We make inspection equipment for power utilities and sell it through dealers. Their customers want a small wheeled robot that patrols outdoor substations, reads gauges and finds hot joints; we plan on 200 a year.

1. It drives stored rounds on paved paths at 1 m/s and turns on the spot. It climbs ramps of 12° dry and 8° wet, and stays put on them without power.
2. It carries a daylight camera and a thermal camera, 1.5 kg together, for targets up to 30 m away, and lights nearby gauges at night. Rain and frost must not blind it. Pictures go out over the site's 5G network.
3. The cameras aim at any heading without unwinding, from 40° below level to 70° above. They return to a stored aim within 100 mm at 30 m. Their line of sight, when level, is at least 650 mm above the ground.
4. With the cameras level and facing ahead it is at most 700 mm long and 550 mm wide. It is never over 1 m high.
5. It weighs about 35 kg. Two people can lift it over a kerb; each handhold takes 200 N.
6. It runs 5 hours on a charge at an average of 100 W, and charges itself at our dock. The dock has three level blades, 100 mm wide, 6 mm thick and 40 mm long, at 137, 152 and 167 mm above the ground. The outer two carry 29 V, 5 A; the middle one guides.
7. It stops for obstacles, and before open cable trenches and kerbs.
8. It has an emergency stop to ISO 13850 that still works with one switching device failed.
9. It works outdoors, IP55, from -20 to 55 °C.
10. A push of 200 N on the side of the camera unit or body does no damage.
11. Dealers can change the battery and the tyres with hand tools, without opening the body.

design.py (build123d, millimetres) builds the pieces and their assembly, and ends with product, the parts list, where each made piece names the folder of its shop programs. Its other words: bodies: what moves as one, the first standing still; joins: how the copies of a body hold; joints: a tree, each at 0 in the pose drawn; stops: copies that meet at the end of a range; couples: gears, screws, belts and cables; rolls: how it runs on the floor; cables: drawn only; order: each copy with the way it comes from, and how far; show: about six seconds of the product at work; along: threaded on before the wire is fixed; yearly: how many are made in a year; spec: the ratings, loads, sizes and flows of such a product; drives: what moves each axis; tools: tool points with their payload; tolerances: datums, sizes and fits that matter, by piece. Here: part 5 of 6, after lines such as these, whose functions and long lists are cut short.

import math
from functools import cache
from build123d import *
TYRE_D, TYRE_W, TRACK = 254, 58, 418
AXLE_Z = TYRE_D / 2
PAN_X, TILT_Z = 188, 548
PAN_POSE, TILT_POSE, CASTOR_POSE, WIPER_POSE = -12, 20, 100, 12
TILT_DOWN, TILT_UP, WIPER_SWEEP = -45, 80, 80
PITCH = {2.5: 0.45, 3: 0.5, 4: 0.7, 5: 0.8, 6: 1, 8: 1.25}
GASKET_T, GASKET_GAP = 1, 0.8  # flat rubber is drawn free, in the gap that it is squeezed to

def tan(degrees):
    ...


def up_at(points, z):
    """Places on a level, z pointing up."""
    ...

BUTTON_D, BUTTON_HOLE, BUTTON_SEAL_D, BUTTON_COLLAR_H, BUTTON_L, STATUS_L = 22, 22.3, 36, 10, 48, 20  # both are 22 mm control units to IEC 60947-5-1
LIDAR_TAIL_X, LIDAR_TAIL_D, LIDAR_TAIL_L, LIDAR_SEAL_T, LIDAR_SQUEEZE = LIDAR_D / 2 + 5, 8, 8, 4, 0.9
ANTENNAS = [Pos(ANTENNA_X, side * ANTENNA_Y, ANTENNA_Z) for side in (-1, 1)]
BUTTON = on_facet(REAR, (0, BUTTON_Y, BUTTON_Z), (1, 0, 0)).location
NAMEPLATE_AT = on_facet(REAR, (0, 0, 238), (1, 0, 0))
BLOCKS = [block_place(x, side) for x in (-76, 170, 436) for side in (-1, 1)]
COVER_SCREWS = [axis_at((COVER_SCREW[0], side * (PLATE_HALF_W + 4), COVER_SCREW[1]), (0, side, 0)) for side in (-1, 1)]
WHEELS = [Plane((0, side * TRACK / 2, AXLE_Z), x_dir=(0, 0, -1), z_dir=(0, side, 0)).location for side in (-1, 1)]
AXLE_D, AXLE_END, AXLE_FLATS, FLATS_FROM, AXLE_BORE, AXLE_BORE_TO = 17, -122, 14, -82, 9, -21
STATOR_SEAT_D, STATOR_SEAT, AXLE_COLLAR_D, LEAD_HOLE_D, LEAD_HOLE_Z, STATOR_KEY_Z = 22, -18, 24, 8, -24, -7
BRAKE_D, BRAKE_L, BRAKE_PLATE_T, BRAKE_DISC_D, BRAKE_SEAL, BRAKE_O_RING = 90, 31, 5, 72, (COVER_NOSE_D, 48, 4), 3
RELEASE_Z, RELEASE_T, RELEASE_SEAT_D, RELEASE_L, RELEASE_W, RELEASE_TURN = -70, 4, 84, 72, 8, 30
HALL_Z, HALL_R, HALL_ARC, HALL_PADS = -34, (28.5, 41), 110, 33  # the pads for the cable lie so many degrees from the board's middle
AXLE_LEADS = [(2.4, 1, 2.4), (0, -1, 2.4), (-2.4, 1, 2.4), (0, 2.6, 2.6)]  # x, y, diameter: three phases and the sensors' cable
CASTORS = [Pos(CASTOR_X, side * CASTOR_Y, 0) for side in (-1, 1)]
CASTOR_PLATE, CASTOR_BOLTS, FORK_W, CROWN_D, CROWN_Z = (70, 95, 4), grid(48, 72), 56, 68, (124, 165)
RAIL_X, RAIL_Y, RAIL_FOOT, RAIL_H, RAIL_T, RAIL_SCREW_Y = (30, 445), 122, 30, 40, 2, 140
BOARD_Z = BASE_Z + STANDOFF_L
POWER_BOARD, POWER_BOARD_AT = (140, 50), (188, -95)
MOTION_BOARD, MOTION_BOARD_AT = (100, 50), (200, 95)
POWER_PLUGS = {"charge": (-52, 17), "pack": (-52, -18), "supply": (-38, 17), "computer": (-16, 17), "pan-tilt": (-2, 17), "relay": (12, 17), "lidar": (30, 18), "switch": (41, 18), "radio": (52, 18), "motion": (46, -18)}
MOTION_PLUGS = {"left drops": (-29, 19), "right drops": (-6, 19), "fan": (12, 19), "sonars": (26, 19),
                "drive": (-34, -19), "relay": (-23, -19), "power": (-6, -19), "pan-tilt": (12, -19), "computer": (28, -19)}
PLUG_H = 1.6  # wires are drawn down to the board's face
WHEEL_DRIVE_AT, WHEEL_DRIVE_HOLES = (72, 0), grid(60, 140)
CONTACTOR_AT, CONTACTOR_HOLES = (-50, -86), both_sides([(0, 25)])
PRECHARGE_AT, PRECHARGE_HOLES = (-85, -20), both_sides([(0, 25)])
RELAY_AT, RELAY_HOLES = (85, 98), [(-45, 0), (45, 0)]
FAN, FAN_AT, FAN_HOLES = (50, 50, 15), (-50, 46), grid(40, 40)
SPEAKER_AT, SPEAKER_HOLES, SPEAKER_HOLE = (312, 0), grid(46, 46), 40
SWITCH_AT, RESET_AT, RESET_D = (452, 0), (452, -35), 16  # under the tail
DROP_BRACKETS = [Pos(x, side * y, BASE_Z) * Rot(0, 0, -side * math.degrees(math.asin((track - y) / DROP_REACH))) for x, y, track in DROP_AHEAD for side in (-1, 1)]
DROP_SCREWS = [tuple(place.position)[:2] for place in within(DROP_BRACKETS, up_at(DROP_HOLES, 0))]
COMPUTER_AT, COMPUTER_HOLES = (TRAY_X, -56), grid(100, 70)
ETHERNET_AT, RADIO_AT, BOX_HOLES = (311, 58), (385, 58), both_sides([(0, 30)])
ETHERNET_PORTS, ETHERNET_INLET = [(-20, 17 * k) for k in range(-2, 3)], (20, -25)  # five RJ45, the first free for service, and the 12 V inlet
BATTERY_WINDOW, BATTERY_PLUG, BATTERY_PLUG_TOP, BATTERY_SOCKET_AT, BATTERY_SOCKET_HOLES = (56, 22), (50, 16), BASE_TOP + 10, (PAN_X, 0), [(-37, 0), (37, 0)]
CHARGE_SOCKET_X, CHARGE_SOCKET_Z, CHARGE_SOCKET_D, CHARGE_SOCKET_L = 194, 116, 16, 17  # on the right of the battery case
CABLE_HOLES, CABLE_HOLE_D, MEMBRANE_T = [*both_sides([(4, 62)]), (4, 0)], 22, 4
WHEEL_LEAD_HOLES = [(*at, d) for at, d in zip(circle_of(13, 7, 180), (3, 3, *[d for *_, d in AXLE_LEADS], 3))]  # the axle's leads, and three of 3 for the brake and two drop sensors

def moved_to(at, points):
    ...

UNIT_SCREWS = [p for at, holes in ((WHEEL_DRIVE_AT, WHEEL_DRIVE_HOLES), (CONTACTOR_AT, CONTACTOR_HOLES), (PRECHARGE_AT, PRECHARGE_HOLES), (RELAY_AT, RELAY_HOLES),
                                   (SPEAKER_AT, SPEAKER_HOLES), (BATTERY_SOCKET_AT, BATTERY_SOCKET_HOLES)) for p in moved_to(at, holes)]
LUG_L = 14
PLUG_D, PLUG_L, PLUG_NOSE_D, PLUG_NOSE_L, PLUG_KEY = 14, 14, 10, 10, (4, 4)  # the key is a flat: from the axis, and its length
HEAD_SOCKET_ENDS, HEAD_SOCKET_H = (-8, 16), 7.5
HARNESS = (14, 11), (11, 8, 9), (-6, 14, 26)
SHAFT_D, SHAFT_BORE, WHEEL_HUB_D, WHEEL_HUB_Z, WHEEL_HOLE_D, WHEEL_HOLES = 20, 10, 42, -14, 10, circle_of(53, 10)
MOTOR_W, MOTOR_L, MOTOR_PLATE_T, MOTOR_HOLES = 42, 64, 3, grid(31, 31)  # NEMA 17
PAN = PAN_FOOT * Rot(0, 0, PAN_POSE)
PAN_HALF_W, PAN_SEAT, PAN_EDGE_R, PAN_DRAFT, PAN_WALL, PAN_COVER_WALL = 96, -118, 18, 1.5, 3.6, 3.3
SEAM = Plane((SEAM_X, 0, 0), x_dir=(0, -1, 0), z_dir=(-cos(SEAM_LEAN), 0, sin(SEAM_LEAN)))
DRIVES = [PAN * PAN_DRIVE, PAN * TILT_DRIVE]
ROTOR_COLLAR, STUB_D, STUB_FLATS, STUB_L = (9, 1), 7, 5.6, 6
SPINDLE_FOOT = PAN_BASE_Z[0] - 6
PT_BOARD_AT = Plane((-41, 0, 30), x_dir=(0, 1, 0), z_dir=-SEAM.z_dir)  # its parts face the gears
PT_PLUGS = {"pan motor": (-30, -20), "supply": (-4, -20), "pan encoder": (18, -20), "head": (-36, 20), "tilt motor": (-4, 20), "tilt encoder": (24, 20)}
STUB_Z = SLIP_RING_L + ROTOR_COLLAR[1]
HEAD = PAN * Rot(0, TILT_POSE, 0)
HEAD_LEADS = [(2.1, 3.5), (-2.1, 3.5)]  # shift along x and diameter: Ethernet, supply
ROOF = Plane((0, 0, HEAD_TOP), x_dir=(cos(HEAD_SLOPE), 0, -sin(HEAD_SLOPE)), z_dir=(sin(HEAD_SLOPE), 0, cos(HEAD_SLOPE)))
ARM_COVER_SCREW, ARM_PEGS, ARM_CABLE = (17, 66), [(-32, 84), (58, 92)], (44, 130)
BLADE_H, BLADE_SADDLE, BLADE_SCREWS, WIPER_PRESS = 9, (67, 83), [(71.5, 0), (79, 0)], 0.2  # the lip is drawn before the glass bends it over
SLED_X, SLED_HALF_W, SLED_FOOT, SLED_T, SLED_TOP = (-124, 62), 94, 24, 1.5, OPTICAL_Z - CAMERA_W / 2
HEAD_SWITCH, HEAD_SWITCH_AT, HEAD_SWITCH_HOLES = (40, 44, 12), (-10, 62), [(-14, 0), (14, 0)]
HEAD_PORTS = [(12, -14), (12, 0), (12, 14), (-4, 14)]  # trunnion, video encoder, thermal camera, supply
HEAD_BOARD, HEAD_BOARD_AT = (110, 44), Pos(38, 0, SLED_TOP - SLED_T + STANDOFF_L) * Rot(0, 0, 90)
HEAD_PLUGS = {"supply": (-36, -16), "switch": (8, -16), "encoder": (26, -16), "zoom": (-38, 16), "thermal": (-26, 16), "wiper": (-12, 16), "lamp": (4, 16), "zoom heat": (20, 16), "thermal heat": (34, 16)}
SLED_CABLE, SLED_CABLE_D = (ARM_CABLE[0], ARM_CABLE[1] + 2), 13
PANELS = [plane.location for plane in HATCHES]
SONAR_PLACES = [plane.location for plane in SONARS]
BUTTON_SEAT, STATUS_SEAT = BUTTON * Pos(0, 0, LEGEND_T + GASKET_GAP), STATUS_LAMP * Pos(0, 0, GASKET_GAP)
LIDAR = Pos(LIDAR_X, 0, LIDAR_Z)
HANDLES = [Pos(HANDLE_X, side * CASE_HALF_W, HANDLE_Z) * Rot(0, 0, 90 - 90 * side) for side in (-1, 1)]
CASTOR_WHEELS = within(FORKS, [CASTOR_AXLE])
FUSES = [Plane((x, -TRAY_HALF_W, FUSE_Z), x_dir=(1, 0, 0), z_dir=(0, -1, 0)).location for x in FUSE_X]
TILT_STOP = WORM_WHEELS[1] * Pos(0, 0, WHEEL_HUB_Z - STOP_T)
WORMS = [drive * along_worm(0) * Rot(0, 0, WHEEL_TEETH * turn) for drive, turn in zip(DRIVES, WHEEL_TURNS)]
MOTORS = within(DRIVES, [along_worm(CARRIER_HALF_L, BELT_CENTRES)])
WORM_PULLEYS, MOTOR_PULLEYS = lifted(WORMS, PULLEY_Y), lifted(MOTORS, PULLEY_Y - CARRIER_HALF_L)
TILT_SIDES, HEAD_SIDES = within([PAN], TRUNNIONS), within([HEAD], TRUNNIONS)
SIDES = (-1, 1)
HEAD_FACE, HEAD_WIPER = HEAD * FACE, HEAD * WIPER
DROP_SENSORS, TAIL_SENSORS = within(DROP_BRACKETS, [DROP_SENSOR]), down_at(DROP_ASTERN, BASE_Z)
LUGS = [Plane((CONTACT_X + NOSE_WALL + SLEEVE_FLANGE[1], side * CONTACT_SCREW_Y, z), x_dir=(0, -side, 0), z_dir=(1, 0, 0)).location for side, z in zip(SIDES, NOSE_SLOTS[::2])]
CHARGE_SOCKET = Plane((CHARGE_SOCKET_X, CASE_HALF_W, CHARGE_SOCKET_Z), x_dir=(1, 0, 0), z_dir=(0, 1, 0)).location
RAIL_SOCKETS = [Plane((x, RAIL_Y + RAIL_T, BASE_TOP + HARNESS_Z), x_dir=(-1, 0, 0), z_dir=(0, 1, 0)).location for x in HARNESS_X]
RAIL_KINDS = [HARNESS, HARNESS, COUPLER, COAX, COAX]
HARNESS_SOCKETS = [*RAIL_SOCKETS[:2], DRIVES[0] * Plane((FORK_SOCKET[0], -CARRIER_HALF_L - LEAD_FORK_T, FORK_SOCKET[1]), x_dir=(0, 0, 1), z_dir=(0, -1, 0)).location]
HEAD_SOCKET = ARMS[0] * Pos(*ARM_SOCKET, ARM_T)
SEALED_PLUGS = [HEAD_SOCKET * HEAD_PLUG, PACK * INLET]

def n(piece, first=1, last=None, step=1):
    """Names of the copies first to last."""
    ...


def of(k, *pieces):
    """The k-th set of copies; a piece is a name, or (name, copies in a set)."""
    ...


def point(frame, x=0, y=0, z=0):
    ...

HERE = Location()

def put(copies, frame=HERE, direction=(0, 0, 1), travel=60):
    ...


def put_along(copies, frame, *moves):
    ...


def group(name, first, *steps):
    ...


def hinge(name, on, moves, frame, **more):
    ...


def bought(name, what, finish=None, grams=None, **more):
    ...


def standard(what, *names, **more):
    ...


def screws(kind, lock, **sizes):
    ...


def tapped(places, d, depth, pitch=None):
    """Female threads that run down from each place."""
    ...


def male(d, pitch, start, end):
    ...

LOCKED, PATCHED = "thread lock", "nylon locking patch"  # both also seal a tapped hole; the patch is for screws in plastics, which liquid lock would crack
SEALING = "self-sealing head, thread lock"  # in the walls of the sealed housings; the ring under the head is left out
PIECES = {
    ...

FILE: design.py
    **bought("Wiper blade", "camera wiper blade 62 mm on a threaded rocking saddle", "black rubber", 4, material="rubber EPDM", threads=tapped(up_at(BLADE_SCREWS, BLADE_H), 2.5, 4.5)),
    **bought("Axle seal", "NBR lip seal 17x28x6", "black rubber", 4, material="rubber NBR"), **bought("Pan seal", "NBR lip seal 42x62x7", "black rubber", 18, material="rubber NBR"),
    **bought("Tilt seal", "NBR lip seal 24x32x4", "black rubber", 3, material="rubber NBR"), **bought("Brake seal", "NBR lip seal 38x48x4", "black rubber", 5, material="rubber NBR"),
    **bought("Skirt seal", "self-adhesive EPDM sponge strip", "black foam", 18, material="foam"), **bought("Seam seal", "self-adhesive EPDM sponge strip 10 wide", "black foam", 5, material="foam"),
    **bought("Collar seal", "self-adhesive EPDM sponge tape 3 x 2", "black foam", 1, material="foam"),
    **bought("Battery seal", "self-adhesive EPDM sponge strip 8 wide", "black foam", 4, material="foam"), **bought("Hatch seal", "self-adhesive EPDM sponge strip 5 wide", "black foam", 2, material="foam"),
    **bought("Air filter", "self-adhesive water-repellent filter mat 116 x 76", "grey foam", 3, material="foam"), **bought("Fan filter", "self-adhesive water-repellent filter mat 51 x 51, corners cut", "grey foam", 1, material="foam"),
    **{name: {"bought": f"EPDM cable grommet for a {hole} mm hole", "finish": "black rubber", "material": "rubber EPDM"}
       for name, hole in (("Wheel lead grommet", CABLE_HOLE_D), ("Charge lead grommet", CABLE_HOLE_D), ("Lead bush", LEAD_HOLE_D), ("Cable bush", SHAFT_BORE), ("Sled grommet", SLED_CABLE_D))},
    **bought("Cable plug", "EPDM sealing insert for two cables in a 10 mm hole", "black rubber", material="rubber EPDM"),
    **{name: {"bought": f"EPDM sealing washer M{d}", "finish": "black rubber", "material": "rubber EPDM"} for name, d in (("Sonar seal", 20), ("Button seal", BUTTON_D), ("Status lamp seal", BUTTON_D), ("Antenna seal", 16))},
    **bought("Cover O-ring", "ORING 92x1.5"), **bought("Pan O-ring", "ORING 104x2"), **bought("Wiper O-ring", "ORING 4x1.5"), **bought("Brake O-ring", "ORING 17x3"), **bought("Bridge O-ring", "ORING 5x1.5"),
    **bought("Plug O-ring", "ORING 7x1.5"),
    **standard("BEARING 6203", "Hub bearing inner", "Hub bearing outer"), **standard("BEARING 6804", "Tilt bearing inner", "Tilt bearing outer"),
    **standard("BEARING 608", "Worm bearing inner", "Worm bearing outer"),
    **bought("Pan bearing inner", "ball bearing 6007-2RS, 35x62x14", "steel", 55, material="steel"), **bought("Pan bearing outer", "ball bearing 6007-2RS, 35x62x14", "steel", 100, material="steel"),
    **standard("parallel key DIN 6885 A 6x6x14", "Stator key", "Wheel key", material="steel"), **standard("ISO2338 4x10", "Lidar dowel"),
    **standard("ISO2338 4x12", "Tilt stop dowel"), **standard("ISO2338 4x16", "Carrier dowel"), **standard("laminated peel shim ring 22 x 18 x 1, layers of 0.025", "Worm shim", material="stainless steel"),
    **standard("circlip DIN 471 17x1", "Axle circlip", material="stainless steel"),
    **standard("CLINCH M5", "Rail nut"), **standard("CLINCH M4", "Sled nut", "Tray nut", "Drop bracket nut", "Fan nut"), **standard("STANDOFF M3x12", "Standoff"), **standard("STUD M8x16", "Castor stud"),
    **standard(f"ISO4032 M8, {LOCKED}", "Castor nut", "Handle nut"), **standard("large washer ISO 7093 for M8, 24 x 2", "Handle washer", material="stainless steel"),
    **standard("knurled heat-set insert M3 x 7 with a closed head", "Hatch insert", finish="brass", material="brass", threads=tapped([HERE], 3, 6)), **standard("INSERT M4x6", "Nose insert", "Block insert", finish="brass"),
    **standard(f"flanged button-head screw M6 x 16, flange 13.6, {LOCKED}", "Post foot screw", material="stainless steel", threads=male(6, PITCH[6], 0, -16)),
    **screws("ISO4026", LOCKED, M3x5=["Pulley", "Wiper"]),
    **screws("ISO4762", LOCKED, M3x6=["Board", "Pan-tilt board", "Read head"], M3x10=["Motor cover"], M4x8=["Unit", "Tray", "Fuse"], M4x10=["Trunnion", "Drop bracket"], M4x12=["Brake", "Lidar foot"],
             M4x16=["Spindle", "Pan hub", "Pan cover"], M5x12=["Rail", "Case"], M5x16=["Bridge"], M6x16=["Clamp"], M6x20=["Clamp cap", "Pan base"]),
    **screws("ISO4762", PATCHED, M3x8=["Slip ring"], M3x10=["Contact"], M4x12=["Nose", "Shell"], M4x20=["Fan", "Arm cover"]),
    **screws("ISO7380", LOCKED, M3x8=["Hood", "Motor plate", "Lead fork"], M4x6=["Camera"], M4x8=["Device", "Lamp", "Fan plate"], M5x10=["Battery"]), **screws("ISO7380", LOCKED, **{"M2.5x4": ["Blade"]}),
    **screws("ISO7380", PATCHED, M3x10=["Hatch"], M4x12=["Pedestal cover"]), **screws("ISO7380", SEALING, M4x8=["Floor"], M4x12=["Sled"], M5x16=["Carrier"]),
    **screws("ISO10642", LOCKED, M3x16=["Face"], M4x12=["Lidar plate"], M6x16=["Brake plate"], M6x20=["Post head"]), **screws("ISO10642", PATCHED, M3x10=["Visor"]), **screws("ISO10642", SEALING, M3x10=["Wiper motor"]),
}

PAIR, AXES = {1: "left", 2: "right"}, {1: "pan", 2: "tilt"}
# The castors' sprung stems are drawn rigid, at their height under load
BODIES = {
    "chassis": ["Base plate-1"],
    **{f"{side} wheel": of(k, "Wheel", "Hub motor rotor", ("Hub bearing outer", 2), "Tyre", "Rim ring", "Hub cap", "Motor cover", "Cover O-ring", "Axle seal",
                           "Wheel encoder ring", ("Motor cover screw", 6), "Brake disc") for k, side in PAIR.items()},
    **{f"{side} brake lever": of(k, "Brake lever") for k, side in PAIR.items()},
    **{f"{side} castor": of(k, "Castor fork", ("Castor cap", 2)) for k, side in PAIR.items()},
    **{f"{side} castor wheel": of(k, "Castor wheel", "Castor tread") for k, side in PAIR.items()},
    "pan body": of(1, "Pan housing", "Pan hub", ("Pan hub screw", 4), ("Pan bearing outer", 2), "Pan seal", "Pan O-ring", "Slip ring rotor", "Breather", "Pan gasket", "Pan cover", ("Pan cover screw", 4),
                   "Pan-tilt board", ("Pan-tilt board screw", 4), ("Worm carrier", 2), ("Carrier screw", 4), ("Worm bearing outer", 4), ("Motor plate", 2), ("Motor plate screw", 14), ("Stepper motor", 2), ("Belt", 2),
                   ("Encoder read head", 2), ("Read head screw", 4), ("Tilt bearing outer", 2), ("Tilt seal", 2), ("Carrier dowel", 4), ("Worm shim", 2), ("Thermal pad", 2), "Lead tube", "Lead fork", ("Lead fork screw", 2))
    + of(3, "Harness socket", "Harness plug"),
    **{f"{axis} worm": of(k, "Worm", ("Worm bearing inner", 2), "Worm pulley") + n("Pulley screw", k + 2) for k, axis in AXES.items()},
    **{f"{axis} motor": of(k, "Stepper rotor", "Motor pulley", "Pulley screw") for k, axis in AXES.items()},
    "head": of(2, "Worm wheel", "Wheel key", "Encoder disc", "Locknut") + of(3, ("Standoff", 4), ("Board screw", 4)) + of(
        1, ("Tilt bearing inner", 2), "Cable trunnion", "Drive trunnion", "Trunnion spacer", ("Cable plug", 2), ("Tilt arm", 2), ("Trunnion screw", 12), "Bridge", ("Bridge screw", 6), "Left arm cover", "Right arm cover",
        ("Arm cover screw", 2), "Head housing", ("Vent membrane", 2), "Hood", ("Hood screw", 2), "Visor", ("Visor screw", 2), "Face gasket", "Face plate", "Bezel", ("Face screw", 8), ("Wiper motor screw", 2), "Zoom window",
        "Thermal window", "Lamp window", "Wiper motor", "Wiper O-ring", "Camera sled", ("Sled nut", 8), ("Sled screw", 4), ("Floor screw", 4), "Video encoder", "Zoom camera", "Thermal camera", "Demister",
        "Lamp bracket", "Lamp", ("Camera screw", 8), ("Lamp screw", 2), "Sled grommet", "Cable bush", "Head board", ("Bridge O-ring", 4), ("Window bed", 2), "Lamp window bed", "Light sensor",
        "Tilt stop", ("Tilt stop dowel", 2), "Head socket", "Head plug", "Plug O-ring", "Head Ethernet switch"),
    "wiper": of(1, "Wiper shaft", "Wiper arm", "Wiper screw", "Wiper spring", "Wiper blade", ("Blade screw", 4)),
}


def joined(copies, to, how):
    return [[copy, to, how] for copy in copies]


# Inner bearing rings are push fits, drawn at nominal size and located by shoulders
# The pan hub's flange is laid in liquid sealant, which is left out
JOINS = [
    *[join for k in PAIR for join in (
        *joined(of(k, ("Hub bearing inner", 2), "Stator key", "Lead bush", "Hub motor stator"), f"Axle-{k}", "press"), *joined(of(k, "Axle potting"), f"Axle-{k}", "glue"),
        *joined(of(k, "Axle circlip"), f"Axle-{k}", "snap"),
        *joined(of(k, "Hall board"), f"Hub motor winding-{k}", "glue"),  # in a gauge that sets its height from the axle's collar
        *joined(of(k, "Hub motor rotor", "Hub cap"), f"Wheel-{k}", "glue"),
        *joined(n("Hub bearing outer", 2 * k - 1) + of(k, "Tyre"), f"Wheel-{k}", "press"), *joined(of(k, "Brake seal"), f"Brake-{k}", "press"),
        *joined(n("Hub bearing outer", 2 * k) + of(k, "Axle seal"), f"Motor cover-{k}", "press"), *joined(of(k, "Wheel encoder ring"), f"Motor cover-{k}", "glue"),
        *joined(of(k, ("Hatch insert", 4)), f"Hatch doubler-{k}", "press"), *joined(of(k, "Hatch seal"), f"Hatch doubler-{k}", "glue"),
        *joined(n("Rail nut", k, 12, 2), f"Side rail-{k}", "press"),
        *joined(of(k, ("Castor cap", 2)), f"Castor fork-{k}", "press"), *joined(of(k, "Castor tread"), f"Castor wheel-{k}", "glue"),
        *joined(of(k, ("Worm bearing inner", 2)), f"Worm-{k}", "press"), *joined(of(k, ("Worm bearing outer", 2)), f"Worm carrier-{k}", "press"))],
    *joined(n("Standoff", 1, 8) + n("Castor stud", 1, 8), "Base plate-1", "press"), *joined(n("Tray nut", 1, 4), "Electronics tray-1", "press"),
    *joined(n("Lidar dowel", 1, 2), "Lidar plate-1", "press"), *joined(n("Nose insert", 1, 4), "Charging nose-1", "press"),
    *joined(of(1, ("Shell block", 6), ("Hatch frame", 2), ("Hatch doubler", 2), "Nameplate", "Legend plate"), "Body shell-1", "glue"),
    *[[f"Block insert-{k}", f"Shell block-{k}", "press"] for k in range(1, 7)],
    *[join for k in range(1, 5) for join in joined(of(k, ("Drop bracket nut", 2)), f"Drop bracket-{k}", "press")],
    *joined(of(1, ("Pan bearing inner", 2), "Wheel key"), "Pan spindle-1", "press"), *joined(of(1, ("Pan bearing outer", 2), "Pan seal"), "Pan hub-1", "press"),
    *joined(of(1, ("Tilt bearing outer", 2), ("Tilt seal", 2), ("Carrier dowel", 4)), "Pan housing-1", "press"),
    *joined(n("Thermal pad", 1, 2), "Pan cover-1", "glue"),
    ["Tilt bearing inner-1", "Cable trunnion-1", "press"], *joined(of(2, "Tilt bearing inner", "Wheel key"), "Drive trunnion-1", "press"), *joined(n("Tilt stop dowel", 1, 2), "Tilt stop-1", "press"),
    *joined(of(1, ("Vent membrane", 2), "Hood"), "Head housing-1", "glue"),
    *joined(of(1, ("Window bed", 2), "Lamp window bed", "Light sensor"), "Face plate-1", "glue"), ["Demister-1", "Thermal window-1", "glue"],
    ["Zoom window-1", "Window bed-1", "glue"], ["Thermal window-1", "Window bed-2", "glue"], ["Lamp window-1", "Lamp window bed-1", "glue"],
    *joined(of(1, ("Wheel lead grommet", 2), "Charge lead grommet"), "Base plate-1", "press"), *joined(of(1, "Skirt seal", "Battery seal", "Air filter"), "Base plate-1", "glue"),
    *joined(n("Fan nut", 1, 4), "Fan plate-1", "press"), ["Fan filter-1", "Fan plate-1", "glue"],
    ["Lidar seal-1", "Lidar plate-1", "glue"], ["Seam seal-1", "Body shell-1", "glue"], ["Collar seal-1", "Pedestal cover-1", "glue"],
    ["Cable bush-1", "Tilt arm-1", "press"], ["Head socket-1", "Tilt arm-1", "snap"], ["Harness socket-3", "Lead fork-1", "snap"],
    *joined(of(1, ("Harness socket", 2), "Ethernet coupler", ("Antenna socket", 2)), "Side rail-2", "snap"),
    *[[f"Harness plug-{k}", f"Harness socket-{k}", "press"] for k in (1, 2, 3)], *[[f"Antenna plug-{k}", f"Antenna socket-{k}", "press"] for k in PAIR],
    ["Ethernet plug-1", "Ethernet coupler-1", "press"], ["Head plug-1", "Head socket-1", "press"], ["Charge plug-1", "Battery-1", "press"],
    *[[f"Cable plug-{k}", seat, "press"] for k, seat in enumerate(("Cable trunnion-1", "Head housing-1"), 1)],
    *joined(n("Sled nut", 1, 6) + n("Standoff", 9, 12) + n("Sled grommet"), "Camera sled-1", "press"), *joined(n("Sled nut", 7, 8), "Lamp bracket-1", "press"),
]

AXLES = [Pos(0, side * TRACK / 2, AXLE_Z) * Rot(90, 0, 0) for side in SIDES]
JOINTS = [
    *[hinge(f"{side} wheel", "chassis", f"{side} wheel", AXLES[k - 1]) for k, side in PAIR.items()],
    *[hinge(f"{side} brake release", "chassis", f"{side} brake lever", WHEELS[k - 1] * Pos(0, 0, RELEASE_Z), range=[0, RELEASE_TURN], holds_by=of(k, "Brake", "Brake lever")) for k, side in PAIR.items()],
    *[hinge(f"{side} castor swivel", "chassis", f"{side} castor", CASTORS[k - 1] * Pos(0, 0, CROWN_Z[1] - 10)) for k, side in PAIR.items()],
    *[hinge(f"{side} castor wheel", f"{side} castor", f"{side} castor wheel", CASTOR_WHEELS[k - 1]) for k, side in PAIR.items()],
    hinge("pan", "chassis", "pan body", PAN * Pos(0, 0, PAN_SEAT)),
    # The tilt ends on hard stops. At the upper one the head stays 25 from the status lamp and 30 from the pedestal cover, at any heading.
    # The antennas end at 410, under the 418 to which the head's lowest edge sinks there.
    hinge("tilt", "pan body", "head", TILT_SIDES[1], range=[TILT_DOWN - TILT_POSE, TILT_UP - TILT_POSE]),
    *[hinge(f"{axis} worm", "pan body", f"{axis} worm", WORMS[k - 1]) for k, axis in AXES.items()],
    *[hinge(f"{axis} motor", "pan body", f"{axis} motor", MOTORS[k - 1]) for k, axis in AXES.items()],
    hinge("wiper", "head", "wiper", HEAD_WIPER, range=[0, WIPER_SWEEP]),
]

BELOW, AHEAD, ASTERN = (0, 0, -1), (-1, 0, 0), (1, 0, 0)

def wheel_steps(k):
    wheel = WHEELS[k - 1]
    return [
        group(f"hub {k}", of(k, "Wheel"), put(n("Hub bearing inner", 2 * k - 1) + n("Hub bearing outer", 2 * k - 1), wheel, BELOW, 80), put(of(k, "Hub cap"), wheel),
              put(of(k, "Hub motor rotor"), wheel, BELOW, 80), put(of(k, "Tyre"), wheel, travel=80), put(of(k, "Rim ring"), wheel)),
        group(f"motor cover {k}", of(k, "Motor cover"), put(of(k, "Axle seal"), wheel), put(n("Hub bearing inner", 2 * k) + n("Hub bearing outer", 2 * k), wheel),
              put(of(k, "Wheel encoder ring"), wheel), put(of(k, "Cover O-ring"), wheel)),
        group(f"brake {k}", of(k, "Brake", "Brake disc", "Brake lever"), put(of(k, "Brake seal"), wheel), put(of(k, "Brake O-ring"), wheel, BELOW)),
        group(f"clamp {k}", of(k, "Axle clamp"), put(of(k, "Brake plate"), wheel), put(of(k, ("Brake plate screw", 2)), wheel)),
        group(f"wheel {k}", of(k, "Axle"), put(of(k, "Stator key"), wheel, (0, 1, 0)), put(of(k, "Lead bush"), wheel, (0, -1, 0)),
              put(of(k, "Hub motor stator", "Hub motor winding"), wheel, travel=70), put(of(k, "Hall board"), wheel, BELOW, 100), {"put": of(k, "Axle potting"), "in_place": "poured"},
              put([f"@hub {k}"], wheel, travel=90), put([f"@motor cover {k}"], wheel, BELOW, 110), put(of(k, ("Motor cover screw", 6)), wheel, BELOW),
              put([f"@brake {k}"], wheel, BELOW, 80), put([f"@clamp {k}"], wheel, BELOW), put(of(k, "Clamp cap"), direction=BELOW), put(of(k, ("Clamp cap screw", 4)), direction=BELOW),
              put(of(k, ("Brake screw", 3)), wheel, BELOW), put(of(k, "Axle circlip"), wheel, BELOW, 20)),
    ]


def worm_drive_steps(k):
    motor, drive = MOTORS[k - 1], DRIVES[k - 1]
    plate_screws = of(k, ("Motor plate screw", 7))
    fork = [put(n("Lead fork"), motor, BELOW), put(n("Lead fork screw", 1, 2) + n("Harness socket", 3), motor, BELOW)] if AXES[k] == "pan" else []
    return [
        group(f"worm {k}", of(k, "Worm"), put(n("Worm bearing inner", 2 * k) + n("Worm bearing outer", 2 * k), motor)),
        group(f"{AXES[k]} drive", of(k, "Worm carrier"), put(n("Worm bearing inner", 2 * k - 1) + n("Worm bearing outer", 2 * k - 1), motor, travel=80), put([f"@worm {k}"], motor, travel=80),
              put(of(k, "Encoder read head"), drive), put(of(k, ("Read head screw", 2)), drive), put(of(k, "Worm shim"), motor), put(of(k, "Motor plate"), motor), put(plate_screws[:3], motor),
              put(of(k, "Stepper motor", "Stepper rotor"), motor, BELOW, 110), put(plate_screws[3:], motor), put(of(k, "Worm pulley"), motor), put(of(k, "Motor pulley"), motor),
              put(n("Pulley screw", k), MOTOR_PULLEYS[k - 1], ASTERN, 30), put(n("Pulley screw", k + 2), WORM_PULLEYS[k - 1], ASTERN, 12), {"put": of(k, "Belt"), "in_place": "wound"}, *fork),
    ]


def each_side(places, *pieces, direction=(0, 0, 1), travel=60):
    """One step for each place, with that place's set of copies."""
    return [put(of(k, *pieces), place, direction, travel) for k, place in enumerate(places, 1)]


PAN_FRONT = PAN * SEAM.location
ORDER = [
    {"put": n("Base plate")}, put(n("Castor stud", 1, 8)), put(n("Standoff", 1, 8) + of(1, "Battery seal", "Air filter"), direction=BELOW),
    put(of(1, ("Wheel lead grommet", 2), "Charge lead grommet", "Skirt seal")),
    *[group(f"rail {k}", of(k, "Side rail"), put(n("Rail nut", k, 12, 2))) for k in PAIR],
    put(["@rail 1"]), put(["@rail 2"]), put(n("Rail screw", 1, 6), direction=BELOW), put(of(1, ("Harness socket", 2), "Ethernet coupler", ("Antenna socket", 2)), RAIL_SOCKETS[0]),
    *wheel_steps(1), *wheel_steps(2), put(["@wheel 1"], direction=BELOW, travel=160), put(["@wheel 2"], direction=BELOW, travel=160), put(n("Clamp screw", 1, 8)),
    *[put(of(k, "Castor plate", "Castor fork", ("Castor cap", 2), "Castor wheel", "Castor tread"), direction=BELOW) for k in PAIR],
    *[put_along(n("Castor nut", k, 8, 2), HERE, (0, 0, -7.2), (0, 30 * side, 0)) for k, side in enumerate(SIDES, 1)],
    group("nose", n("Charging nose"), put(n("Nose insert", 1, 4)), put(n("Charging contact", 1, 2), direction=AHEAD),
          *[put(n(piece, 1, count), direction=ASTERN) for piece, count in (("Contact sleeve", 4), ("Contact lug", 2), ("Contact screw", 4))]),
    put(["@nose"], direction=BELOW), put(n("Nose screw", 1, 4)),
    put(of(1, "Wheel drive", "Contactor", "Precharge unit", "Safety relay", "Speaker", "Battery socket")), put(n("Unit screw", 1, len(UNIT_SCREWS))),
    put(of(1, "Main switch", "Reset button") + n("Drop sensor", 5, 6), direction=BELOW), put(of(1, "Switch nut", "Reset nut") + n("Drop sensor nut", 5, 6)),
    *[group(f"drop sensor {k}", of(k, "Drop bracket"), put_along(of(k, ("Drop bracket nut", 2)), DROP_BRACKETS[k - 1], (0, 0, -4), (40, 0, 0)),
            put(of(k, "Drop sensor"), place), put(of(k, "Drop sensor nut"), place, BELOW)) for k, place in enumerate(DROP_SENSORS, 1)],
    *[put([f"@drop sensor {k}"], DROP_BRACKETS[k - 1], AHEAD, 90) for k in range(4, 0, -1)], put(n("Drop bracket screw", 1, len(DROP_SCREWS))),
    put(of(1, "Power board", "Motion board")), put(n("Board screw", 1, 8)), put(n("Tray mount", 1, 4)),
    group("tray", n("Electronics tray"), put(n("Tray nut", 1, 4), FUSES[0], BELOW), put(of(1, "Main fuse", "Auxiliary fuse"), FUSES[0]), put(n("Fuse screw", 1, 4), FUSES[0]),
          put(of(1, "Computer", "Ethernet switch", "5G terminal")), put(n("Device screw", 1, 8), direction=BELOW)), put(["@tray"]), put(n("Tray screw", 1, 4)),
    group("lidar", n("Lidar plate"), put(n("Lidar dowel", 1, 2) + n("Lidar seal")), put(n("Lidar post", 1, 3), direction=BELOW), put(n("Lidar plate screw", 1, 3)),
          put(of(1, "Lidar", "Lidar window", "Lidar cap", "Lidar plug")), put(n("Lidar screw"), direction=BELOW, travel=120)),
    put(["@lidar"]), put(n("Lidar foot screw", 1, 3), direction=BELOW),
    *[group(f"block {k}", of(k, "Shell block"), put(of(k, "Block insert"), direction=BELOW)) for k in range(1, 7)],
    *[group(f"doubler {k}", of(k, "Hatch doubler"), put(of(k, ("Hatch insert", 4)), PANELS[k - 1], BELOW)) for k in PAIR],
    group("shell", n("Body shell"), *[put_along([f"@block {k}"], place, (0, -20, 0), (0, 0, -60)) for k, place in enumerate(BLOCKS, 1)],
          *[put_along([f"@doubler {k}"], PANELS[k - 1], (0, 0, -40), (0, -160, 0)) for k in PAIR], *each_side(PANELS, "Hatch frame"), put(n("Nameplate"), NAMEPLATE_AT.location),
          put(n("Status lamp seal") + n("Antenna seal", 1, 2)), *each_side(SONAR_PLACES, "Sonar seal"),
          put(of(1, "Status lamp", "Status lamp dome")), *[put(of(k, "Antenna base", "Antenna stub")) for k in PAIR], put(n("Status lamp nut") + n("Antenna nut", 1, 2), direction=BELOW, travel=200),
          *each_side(SONAR_PLACES, "Sonar"), *[put_along(of(k, "Sonar nut"), place, (0, 0, -30), (0, -90, 0)) for k, place in enumerate(SONAR_PLACES, 1)],
          put(n("Legend plate"), BUTTON), put(n("Button seal"), BUTTON), put(of(1, "Stop button", "Stop button cap"), BUTTON), put(n("Button nut"), BUTTON, BELOW)),
    # Once the shell is down, the status lamp is plugged into the computer through the opening for the mast.
    put(["@shell"], travel=260), put(n("Shell screw", 1, 6), direction=BELOW, travel=20), put(n("Seam seal")),

    *worm_drive_steps(1), *worm_drive_steps(2),
    group("pan hub", n("Pan hub"), put(of(1, "Pan bearing inner", "Pan bearing outer"), direction=BELOW), put(of(1, "Pan seal", "Pan O-ring"), direction=BELOW)),
    # The crimped contacts of the rotor's leads pass the lead tube, and are then clicked into their plugs.
    group("pan cartridge", n("Pan spindle"), put(of(1, "Slip ring", "Slip ring rotor"), direction=BELOW), put(n("Slip ring screw", 1, 3), direction=BELOW),
          put(["@pan hub"], travel=90), put(n("Bearing spacer")), put(of(2, "Pan bearing inner", "Pan bearing outer")), put(n("Wheel key"), direction=ASTERN),
          *[put(n(piece), travel=80) for piece in ("Worm wheel", "Encoder disc", "Locknut", "Lead tube")]),
    group("pan cover", n("Pan cover"), *[put(copies, PAN * PT_BOARD_AT.location) for copies in (n("Thermal pad", 1, 2), n("Pan-tilt board"), n("Pan-tilt board screw", 1, 4))]),
    group("lamp", n("Lamp bracket"), put(n("Sled nut", 7, 8), HEAD), put(n("Lamp"), HEAD, AHEAD), put(n("Lamp screw", 1, 2), HEAD, ASTERN)),
    group("cameras", n("Camera sled"), put_along(n("Sled nut", 1, 6), HEAD, (0, 0, 5), (-200, 0, 0)), put_along(n("Sled grommet"), HEAD, (0, 40, 0), (60, 0, 0)),
          put(n("Standoff", 9, 12), HEAD, BELOW), put(n("Head board"), HEAD), put(n("Board screw", 9, 12), HEAD),
          put(["@lamp"], HEAD), put(of(1, "Zoom camera", "Thermal camera", "Head Ethernet switch"), HEAD), put(n("Camera screw", 1, 8), HEAD, BELOW)),
    group("blade", n("Wiper blade"), put(n("Wiper spring"), HEAD_FACE), put(n("Blade screw", 1, 2), HEAD_FACE)),
    group("wiper", n("Wiper arm"), put(["@blade"], HEAD_FACE, BELOW), put(n("Blade screw", 3, 4), HEAD_FACE, BELOW)),
    group("face", n("Face plate"), {"put": of(1, ("Window bed", 2), "Lamp window bed"), "in_place": "poured"}, put(of(1, "Zoom window", "Thermal window", "Lamp window"), HEAD_FACE),
          put(of(1, "Demister", "Light sensor", "Wiper O-ring"), HEAD_FACE, BELOW), put(of(1, "Wiper motor", "Wiper shaft"), HEAD_FACE, BELOW),
          put(n("Wiper motor screw", 1, 2), HEAD_FACE), put(["@wiper"], HEAD_FACE), put(n("Wiper screw"), HEAD_WIPER, AHEAD, 20)),
    group("bridge", n("Bridge"), put(n("Bridge O-ring", 1, 4), HEAD)),
    # The head's pigtail is laid in first; encoder, sled and face are plugged up in front of the mouth, and go in with their slack behind them.
    group("head", n("Head housing"), put(n("Cable plug", 2), HEAD_SIDES[0]), *[put_along(of(k, "Vent membrane"), HEAD, (0, -20 * side, 0), (-120, 0, 0)) for k, side in enumerate(SIDES, 1)],
          put_along(n("Video encoder"), HEAD, (0, 0, 15), (-140, 0, 0)), put(["@cameras"], HEAD, AHEAD, 230), put(n("Floor screw", 1, 4), HEAD, BELOW), put(["@bridge"], HEAD, BELOW), put(n("Sled screw", 1, 4), HEAD, BELOW),
          put(n("Face gasket"), HEAD_FACE), put(["@face"], HEAD_FACE, travel=80), put(n("Hood"), HEAD * ROOF.location, travel=80), *each_side(HEAD_SIDES, "Hood screw"),
          put(n("Visor"), HEAD, (-1, 0, 0), 90), *each_side(HEAD_SIDES, "Visor screw"), put(n("Bezel"), HEAD_FACE), put(n("Face screw", 1, 8), HEAD_FACE)),
    group("pedestal", n("Pedestal plate"), put(n("Pedestal post", 1, 4), direction=BELOW), put(n("Post head screw", 1, 4))),
    group("pedestal cover", n("Pedestal cover"), put(n("Collar seal"))),
    group("tilt stop", n("Tilt stop"), put(n("Tilt stop dowel", 1, 2), TILT_STOP)),
    *[group(plug.lower(), n(plug), put(n("Plug O-ring", k), SEALED_PLUGS[k - 1], BELOW, 20)) for k, plug in enumerate(("Head plug", "Charge plug"), 1)],
    # The mast is built on the bench. The tilt locknut is tightened through the left bearing's empty seat.
    group("mast", n("Pan housing"), put(n("Breather"), TILT_SIDES[0]), put(of(2, "Tilt bearing inner", "Tilt bearing outer"), TILT_SIDES[1]), put(n("Tilt seal", 2), TILT_SIDES[1]),
          put(n("Drive trunnion"), TILT_SIDES[1], travel=90),
          put_along(n("Trunnion spacer"), PAN, (0, -75, 0), (-120, 0, 0)), put_along(["@tilt stop"], PAN, (0, -65, 0), (-120, 0, 0)), put_along(n("Wheel key", 2), HEAD, (-140, 0, 0)),
          *[put_along(n(piece, 2), PAN, (0, -55, 0), (-120, 0, 0)) for piece in ("Worm wheel", "Encoder disc", "Locknut")],
          put(of(1, "Tilt bearing inner", "Tilt bearing outer"), TILT_SIDES[0]), put(n("Tilt seal"), TILT_SIDES[0]),
          put_along(["@tilt drive"], DRIVES[1], (-7, 0, 0), (0, 0, 55), (190, 0, 0)), put(n("Carrier dowel", 3, 4), TILT_SIDES[1]), put(n("Carrier screw", 3, 4), TILT_SIDES[1]),
          put(["@pan cartridge"], PAN, BELOW, 90), put(n("Pan hub screw", 1, 4), PAN, BELOW),
          put(["@pan drive"], PAN, AHEAD, 90), put(n("Carrier dowel", 1, 2), PAN, BELOW), put(n("Carrier screw", 1, 2), PAN, BELOW),
          put(n("Pan base"), direction=BELOW), put(n("Spindle screw", 1, 4), direction=BELOW), put(n("Cable trunnion"), TILT_SIDES[0], travel=170), put(n("Cable plug"), TILT_SIDES[0]),
          put(n("Harness plug", 3), PAN, AHEAD), put(n("Pan gasket"), PAN_FRONT), put(["@pan cover"], PAN_FRONT, travel=90), put(n("Pan cover screw", 1, 4), PAN_FRONT),
          *each_side(HEAD_SIDES, "Tilt arm"), *each_side(HEAD_SIDES, ("Trunnion screw", 6)), put(["@head"], HEAD), *each_side(HEAD_SIDES, ("Bridge screw", 3)),
          put(of(1, "Cable bush", "Head socket"), HEAD_SIDES[0]), put_along(["@head plug"], HEAD_SOCKET, (0, 11, 0), (0, 0, 40)),
          put(n("Left arm cover"), HEAD_SIDES[0]), put(n("Right arm cover"), HEAD_SIDES[1]), *each_side(HEAD_SIDES, "Arm cover screw"),
          put(["@pedestal cover"], direction=BELOW), put(["@pedestal"], direction=BELOW), put(n("Pan base screw", 1, 4), direction=BELOW), *each_side(COVER_SCREWS, "Pedestal cover screw")),
    # The tails of shell and mast are led out of the right hatch as each is lowered. The shell's upstand centres the cover, and the posts' pilots drop into the base plate.
    put(["@mast"], travel=240), put(n("Post foot screw", 1, 4), direction=BELOW),
    put_along(of(1, ("Harness plug", 2), "Ethernet plug", ("Antenna plug", 2)), RAIL_SOCKETS[0], (0, 16, 0), (0, 0, 80)),
    *each_side(PANELS, "Hatch seal"), *each_side(PANELS, "Hatch"), *each_side(PANELS, ("Hatch screw", 4)),

    *[group(f"handle {k}", of(k, "Handle"), *[put(of(k, (piece, 2)), HANDLES[k - 1], (0, -1, 0), 25) for piece in ("Handle nut", "Handle washer")]) for k in PAIR],
    group("battery", n("Battery case"), *[put([f"@handle {k}"], HANDLES[k - 1], (0, 1, 0)) for k in PAIR],
          *[put_along(of(k + 2, (piece, 2)), HANDLES[k - 1], (0, -15, 0), (0, 0, 50)) for k in PAIR for piece in ("Handle washer", "Handle nut")],
          put(n("Charge socket"), CHARGE_SOCKET), put_along(n("Charge socket nut"), HERE, (0, -30, 0), (0, 0, 90)),
          put(n("Battery pad"), travel=100), put(n("Battery"), travel=100), put(n("Battery screw", 1, 4), direction=BELOW), put_along(["@charge plug"], HERE, (12, 0, 0), (0, 0, 40))),
    group("fan", n("Fan plate"), put(of(1, ("Fan nut", 4), "Fan filter"), direction=BELOW), put(of(1, "Fan", "Fan gasket")), put(n("Fan screw", 1, 4))),
    put(["@fan"], direction=BELOW), put(n("Fan plate screw", 1, 2), direction=BELOW),
    put(["@battery"], direction=BELOW, travel=200), put(n("Case screw", 1, 6), direction=BELOW, travel=13),
]


def run(body, frame, *corners):
    return [(body, Vector(point(frame, *corner))) for corner in corners]


def cable(d, finish, *runs):
    """Straight from corner to corner, and round each at over three diameters."""
    corners = [corner for leg in runs for corner in leg]
    ways = [(b - a).normalized() for (_, a), (_, b) in zip(corners, corners[1:])]
    through = [(*corners[0], ways[0])]
    for (body, corner), into, out in zip(corners[1:], ways, ways[1:]):
        lead = max(3.3 * d * tan(into.get_angle(out) / 2), 1)
        through += [(body, corner - into * lead, into), (body, corner + out * lead, out)]
    through.append((*corners[-1], ways[-1]))
    return {"d": d, "finish": finish, "through": [[body, [round(v, 2) for v in at], [round(v, 4) for v in heading]] for body, at, heading in through]}


def loom(d, finish, start, end, height, *via):
    """In the chassis: from a plug straight to its height in the harness, by way of (x, y) or (x, y, z), and straight to the other plug."""
    return cable(d, finish, run("chassis", HERE, start, *[(*p, height)[:3] for p in (start[:2], *via, end[:2])], end))


def lead(d, finish, *corners):
    return cable(d, finish, run("chassis", HERE, *corners))


def power(name, pin_x=0):
    x, y = moved_to(POWER_BOARD_AT, [POWER_PLUGS[name]])[0]
    return x + pin_x, y, BOARD_Z + PLUG_H


def motion(name, pin_x=0):
    x, y = moved_to(MOTION_BOARD_AT, [MOTION_PLUGS[name]])[0]
    return x + pin_x, y, BOARD_Z + PLUG_H


def fuse(k, end):
    """The lug on a stud of a fuse holder."""
    return tuple(point(FUSES[k], 16 * end, 4.5, 23))


def pan_tilt(name, rise):
    """Out of a socket of the pan-tilt board."""
    return run("pan body", PAN * PT_BOARD_AT.location, (*PT_PLUGS[name], PLUG_H), (*PT_PLUGS[name], rise))


def on(at, x, y, z):
    """A terminal of a unit."""
    return at[0] + x, at[1] + y, z


def wheel_cables(k):
    """Motor, brake and both forward drop sensors of one side: each lead rises through a hole of its own in the grommet."""
    wheel, side = WHEELS[k - 1], SIDES[k - 1]
    ahead, left, *motor_holes, right = moved_to(CABLE_HOLES[k - 1], [hole[:2] for hole in WHEEL_LEAD_HOLES])
    outboard, brake = (right, left)[::side]
    cables = []
    for (up, across, d), (x, y), (finish, plug, end) in zip(AXLE_LEADS, motor_holes, (("yellow rubber", -12, 31), ("green rubber", -6, 31), ("blue rubber", 0, 31), (SIGNAL, 6, 29))):
        inside = run("chassis", wheel, (up, -end, HALL_Z + 1), (up, -26.5, -31), (up, -19, LEAD_HOLE_Z), (up, across, LEAD_HOLE_Z), (up, across, AXLE_END - 12))
        socket = on(WHEEL_DRIVE_AT, -38, side * (40 + plug), 222)
        cables.append(cable(d, finish, inside, run("chassis", HERE, (x, y, 156), (x, y, 236), (*socket[:2], 236), socket)))
    for sensor, hole, via, pin_x in zip(DROP_SENSORS[k - 1::2], (outboard, ahead), ([(-30, side * 89, 162)], []), (-6, 0)):
        plug = motion(f"{PAIR[k]} drops", pin_x)
        cables.append(lead(3, SIGNAL, point(sensor, z=-40), point(sensor, z=-51), *via, (*hole, 164), (*hole, 248), (60, 100, 248), (*plug[:2], 248), plug))
    socket = on(WHEEL_DRIVE_AT, -38, side * 53, 222)
    return [*cables, lead(3, SIGNAL, (-BRAKE_D / 2, side * 132, AXLE_Z), (-58, side * 132, AXLE_Z), (-58, side * 100, AXLE_Z), (*brake, 150), (*brake, 242), (*socket[:2], 242), socket)]


def tail_cable(k):
    """From a drop sensor astern, across the tail and forward along the right rail."""
    side = SIDES[k - 1]
    return loom(3, SIGNAL, point(TAIL_SENSORS[k - 1], z=-40), motion(f"{PAIR[k]} drops", 6), 250, (440, 112 + 2 * side))


def out_of(body, place, kind, end, out):
    """Out of an in-line socket (end 0) or of its plug (end -1)."""
    y, z = kind[2][end], kind[0][1] / 2
    return run(body, place, (0, y, z), (0, y + math.copysign(out, y), z))


def from_socket(k, d, finish, x, height, end):
    """Along the foot of the rail to x, over the rail, and down to a plug in the chassis."""
    y = RAIL_Y + 9
    return cable(d, finish, out_of("chassis", RAIL_SOCKETS[k - 1], RAIL_KINDS[k - 1], 0, 15), run("chassis", HERE, (x, y, 195), (x, y, height), (*end[:2], height), end))


def to_plug(k, d, finish, *corners):
    return cable(d, finish, run("chassis", HERE, *corners), out_of("chassis", RAIL_SOCKETS[k - 1], RAIL_KINDS[k - 1], -1, 30)[::-1])


def arm_cable(shift):
    """From a slack loop into the left trunnion's window, and up inside the arm cover to the head's socket."""
    tail = HEAD_SOCKET_ENDS[0]
    return run("head", HEAD, (shift, -52, -15), (shift, -70, 0), (shift, -125, 0)) + run("head", HEAD_SOCKET, (shift, tail - 14, HEAD_SOCKET_H), (shift, tail, HEAD_SOCKET_H))


def pigtail(finish, shift, d, *corners):
    """From the head's plug through arm, housing and sled."""
    (x, z), tail = ARM_CABLE, HEAD_SOCKET_ENDS[1] + PLUG_L
    return cable(d, finish, run("head", HEAD_SOCKET, (shift, tail, HEAD_SOCKET_H), (shift, tail + 5, HEAD_SOCKET_H)),
                 run("head", HEAD, (x + shift, -126, 114), (x + shift, -126, z), (x + shift, -60, z), *corners))


def head_port(k, z):
    """Down into a socket of the head's Ethernet switch."""
    return [on(HEAD_SWITCH_AT, *HEAD_PORTS[k], height) for height in (z, SLED_TOP + HEAD_SWITCH[2] + 6)]


def head_plug(name, rise):
    """Down into a socket of the head board."""
    return [point(HEAD_BOARD_AT, *HEAD_PLUGS[name], z) for z in (rise, PLUG_H)]


def head_lead(d, *corners):
    return cable(d, SIGNAL, run("head", HEAD, *corners))


PLUS, MINUS, SUPPLY, SIGNAL, ETHERNET = "red rubber", "black rubber", "black rubber", "grey rubber", "blue rubber"
BATTERY_MINUS, BATTERY_CHARGE, BATTERY_CAN, BATTERY_PLUS = [on(BATTERY_SOCKET_AT, x, 0, 213) for x in (-22, -5, 5, 22)]
SLIP_RING_Z, ROTOR_TOP = TILT_Z + SPINDLE_FOOT - 4, SPINDLE_FOOT + STUB_Z + STUB_L
*PORTS, SWITCH_SUPPLY = [on(ETHERNET_AT, x, y, 241) for x, y in (*ETHERNET_PORTS, ETHERNET_INLET)]
# Rails
#   battery 25.6 V, 50 A: drawer connector, 40 A fuse and main switch in 6 mm2, then the two branches below
#   drive 25.6 V, 30 A peak: contactor, wheel drive; the precharge unit fills the drive's capacitors at 2.6 A, and closes the contactor at 2 V across it, on 50 A at most
#   auxiliary 25.6 V, 7 A: 10 A fuse, power board, with fused outlets for computer with status lamp (2 A), safety relay with contactor coil and brakes (2 A) and pan-tilt unit (4 A)
#   sensors 12 V, 3 A: converter on the power board, for lidar, Ethernet switch, 5G terminal and motion board
#   charge 29 V, 5 A: nose contacts, 7 A fuse and blocking diodes on the power board, straight to the pack's charge port, as is the socket on its case;
#     it needs no power from the robot and passes no main switch; below 5 C the pack first feeds it to its 80 W heater, 40 minutes from -20 C
#   logic 5 V and 3.3 V, 0.5 A: regulators on the motion and pan-tilt boards; head 24 V, 1.3 A and 12 V, 1.2 A: head board
# Loads
#   hub motors: wheel drive, three 1.5 mm2 phase wires and a Hall, encoder and thermistor cable through each axle
#   brakes: the wheel drive's brake outputs, fed through the safety relay, a four-core cable each; the switch of a hand release bars driving
#   stop button: both channels of the safety relay, four-core cable; the relay's state goes to the motion board. Its four contacts cut
#     1 precharge unit and contactor coil, 2 the pan-tilt supply, 3 and 4 the drive's two safe-torque-off inputs, and with 3 the brakes' supply,
#     so that the wheels lose their torque and the brakes set even with the contactor welded
#   reset button: in the relay's feedback loop, in series with the contactor's mirror contact; nothing starts again until it is pressed, and not at all after a weld
#   status lamp: three digital outputs of the computer and their return, four-core cable; green on patrol, yellow for a warning, red when stopped
#   sonars, drop sensors, fan: motion board, a cable each; wheel drive and battery on CAN, the pan-tilt board on RS-485, the computer on RS-232
#   steppers with their encoders: two drivers on the pan-tilt board, an eight-core cable each; output encoders: its RS-422 ports, six cores each
#   cameras, their Ethernet switch, lamp, both window heaters, wiper drive: head board, the last three switched by the video encoder's outputs; supply and Ethernet come through slip ring and trunnion
#   zoom camera: LVDS video to the encoder, and a VISCA serial lead from it for zoom, focus and iris
#   thermal camera: Ethernet, for its commands, spot temperatures and radiometric frames (five a second take 25 Mbit/s, both videos 10 more, of the slip ring's 100)
# The plugs on boards and bought units, ties and the slack for service are left out
CABLES = [
    loom(5, PLUS, BATTERY_PLUS, fuse(0, -1), 280, (210, -100), (236, -141)),
    loom(5, PLUS, fuse(0, 1), on(SWITCH_AT, 0, -5, 220), 282, (345, -126), (430, -106)),
    loom(5, PLUS, on(SWITCH_AT, 0, 5, 220), on(CONTACTOR_AT, 0, -10, 241), 259, (440, -60, 290), (420, -114, 290), (110, -114, 290), (40, -108)),
    loom(5, PLUS, on(CONTACTOR_AT, 0, 10, 241), on(WHEEL_DRIVE_AT, 38, -50, 222), 259),
    loom(5, MINUS, BATTERY_MINUS, on(WHEEL_DRIVE_AT, 38, -40, 222), 242, (134, -22)),
    loom(4, PLUS, on(SWITCH_AT, -6, 0, 220), fuse(1, 1), 275, (432, -141)),
    loom(3, PLUS, fuse(1, -1), power("supply", -2), 270, (326, -152), (200, -152)),
    loom(3, MINUS, on(BATTERY_MINUS, 0, -5, 213), power("supply", 2), 228),
    loom(4, SUPPLY, power("pack"), BATTERY_CHARGE, 234, (160, -90)),
    loom(3, SIGNAL, BATTERY_CAN, on(WHEEL_DRIVE_AT, 38, 33, 222), 236),
    lead(3, SUPPLY, *[point(CHARGE_SOCKET, x, 0, -CHARGE_SOCKET_L - z) for x, z in ((0, 0), (0, 11), (-40, 11))], *[point(SEALED_PLUGS[1], z=PLUG_L + z) for z in (20, 0)]),
    *[lead(3, finish, point(lug, LUG_L, 0, 2), point(lug, LUG_L + 14, 0, 2), (-30, side * 4, 160), (4, side * 4, 160), (4, side * 4, 250), (116, side * 4 - 74, 250),
           (*power("charge", 2 * side)[:2], 232), power("charge", 2 * side)) for finish, side, lug in zip((MINUS, PLUS), SIDES, LUGS)],
    *wheel_cables(1), *wheel_cables(2), tail_cable(1), tail_cable(2),
    loom(4, SUPPLY, power("computer"), on(COMPUTER_AT, -58, -28, 268), 286, (250, -84)),
    loom(3, SUPPLY, power("relay"), on(RELAY_AT, 32, -10, 217), 252, (170, 66)),
    loom(3, SUPPLY, power("lidar"), point(LIDAR, LIDAR_TAIL_X, -2, -LIDAR_TAIL_L), 266, (200, -30)),
    loom(3, SUPPLY, power("switch"), SWITCH_SUPPLY, 256, (216, -30)),
    loom(3, SUPPLY, power("radio"), on(RADIO_AT, -20, 20, 239), 262, (262, -72), (264, 66)),
    loom(4, SIGNAL, power("motion"), motion("power"), 236, (222, -60), (222, 40)),
    loom(4, SIGNAL, point(STATUS_SEAT, z=-STATUS_L), on(COMPUTER_AT, -58, -9, 268), 304),
    to_plug(2, 4, SIGNAL, point(BUTTON_SEAT, z=-BUTTON_L), point(BUTTON_SEAT, z=-BUTTON_L - 40)), from_socket(2, 4, SIGNAL, 234, 262, on(RELAY_AT, 32, 12, 217)),
    # precharge unit: across the contactor's studs, from the safety relay, and to the coil; then mirror contact, reset button, and safe torque off with the brakes' supply
    *[loom(2.5, PLUS, on(CONTACTOR_AT, -3, side * 10, 241), on(PRECHARGE_AT, side * 5, -11, 211), 252) for side in SIDES],
    loom(3, SUPPLY, on(RELAY_AT, -32, -12, 217), on(PRECHARGE_AT, 5, 11, 211), 254, (20, 46), (-50, 40, 240)),
    loom(3, SUPPLY, on(PRECHARGE_AT, -5, 11, 211), on(CONTACTOR_AT, -14, 0, 241), 256),
    loom(3, SIGNAL, on(RELAY_AT, -32, -6, 217), on(CONTACTOR_AT, 14, 0, 241), 255, (20, -60)),
    loom(3, SIGNAL, on(RESET_AT, 0, 0, 208), on(RELAY_AT, 32, 6, 217), 244, (438, 4), (262, 4), (226, 34)),
    loom(4, SIGNAL, on(RELAY_AT, 32, -5, 217), on(WHEEL_DRIVE_AT, 38, 8, 222), 244),
    loom(3, SIGNAL, on(RELAY_AT, 32, 0, 217), motion("relay"), 232),
    loom(3, SIGNAL, motion("drive"), on(WHEEL_DRIVE_AT, 38, 40, 222), 238, (150, 36)),
    loom(3, SIGNAL, motion("computer"), on(COMPUTER_AT, -58, 10, 268), 282, (218, 30)),
    loom(4, ETHERNET, PORTS[1], on(COMPUTER_AT, -58, 24, 268), 286),
    loom(4, ETHERNET, PORTS[2], on(RADIO_AT, -20, -20, 239), 256),
    loom(4, ETHERNET, PORTS[4], point(LIDAR, LIDAR_TAIL_X, 2, -LIDAR_TAIL_L), 264, (110, 84)),
    from_socket(3, 4, ETHERNET, 252, 270, PORTS[3]), to_plug(3, 4, ETHERNET, (PAN_X + 5, 0, SLIP_RING_Z), (PAN_X + 5, 0, 312), (224, 86, 302)),
    loom(4, SUPPLY, power("pan-tilt"), on(RELAY_AT, -32, 0, 217), 246, (160, 20)),
    from_socket(1, 4, SUPPLY, 246, 256, on(RELAY_AT, -32, 10, 217)), to_plug(1, 4, SUPPLY, (PAN_X - 3, -4, SLIP_RING_Z), (PAN_X - 3, -4, 300), (220, 90, 290)),
    from_socket(1, 3, SIGNAL, 240, 244, motion("pan-tilt")), to_plug(1, 3, SIGNAL, (PAN_X - 3, 4, SLIP_RING_Z), (PAN_X - 3, 4, 306), (216, 94, 296)),
    *[from_socket(k, 3, MINUS, 412 - 4 * side, 258, on(RADIO_AT, 24, side * 30, 239)) for k, side in zip((4, 5), SIDES)],
    *[to_plug(k, 3, MINUS, point(place, z=GASKET_GAP - 18), point(place, z=-42)) for k, place in zip((4, 5), ANTENNAS)],
    lead(3, SIGNAL, on(SPEAKER_AT, -15, 0, 197), (246, 0, 197), (246, 0, 280), on(COMPUTER_AT, -58, 37, 280), on(COMPUTER_AT, -58, 37, 268)),
    *[to_plug(2, 3, SIGNAL, point(place, z=GASKET_GAP - 22), point(place, z=-34), *via) for place, via in zip(SONAR_PLACES, (
        [(-78, 30, 244), (-20, 110, 250), (120, 130, 280)], [(-20, 114, 246), (120, 134, 276)], [(436, -40, 296), (410, 100, 290)], [(420, 124, 272)]))],
    from_socket(2, 4, SIGNAL, 258, 244, motion("sonars")),
    # the loop in the fan's lead lets the fan down through the base plate
    lead(2.5, SIGNAL, on(FAN_AT, 10, FAN[1] / 2, 190), on(FAN_AT, 10, 38, 190), (-40, 84, 240), (-66, 110, 240), (-60, 130, 200), (10, 100, 226), (50, 106, 227), (*motion("fan")[:2], 227), motion("fan")),
    cable(3.5, SUPPLY, run("pan body", PAN, (-1.8, 0, ROTOR_TOP), (-1.8, 0, -24)), pan_tilt("supply", 30)[::-1]),
    cable(3.5, ETHERNET, run("pan body", PAN, (1.8, 0, ROTOR_TOP), (1.8, 0, -32), (-8, -72, -48), (-60, -72, -64)), out_of("pan body", HARNESS_SOCKETS[2], HARNESS, -1, 16)[::-1]),
    cable(3.5, ETHERNET, out_of("pan body", HARNESS_SOCKETS[2], HARNESS, 0, 22), run("pan body", PAN, (14, -36, -40)), arm_cable(HEAD_LEADS[0][0])),
    cable(3.5, SUPPLY, pan_tilt("head", 22), run("pan body", PAN, (-26, -26, -6), (-14, -26, -34)), arm_cable(HEAD_LEADS[1][0])),
    pigtail(ETHERNET, *HEAD_LEADS[0], (30, -24, 132), (3, -8, 134), (3, -8, 188), *head_port(0, 188)),
    pigtail(SUPPLY, *HEAD_LEADS[1], (78, -36, 132), (78, -36, 186), *head_plug("supply", 22)),
    cable(4, SIGNAL, pan_tilt("pan motor", 34), run("pan body", PAN, (-18, -52, -28)), run("pan body", MOTORS[0], (0, 0, -MOTOR_L - 22), (0, 0, -MOTOR_L))),
    cable(4, SIGNAL, pan_tilt("tilt motor", 20), run("pan body", MOTORS[1], (0, 0, -MOTOR_L - 20), (0, 0, -MOTOR_L))),
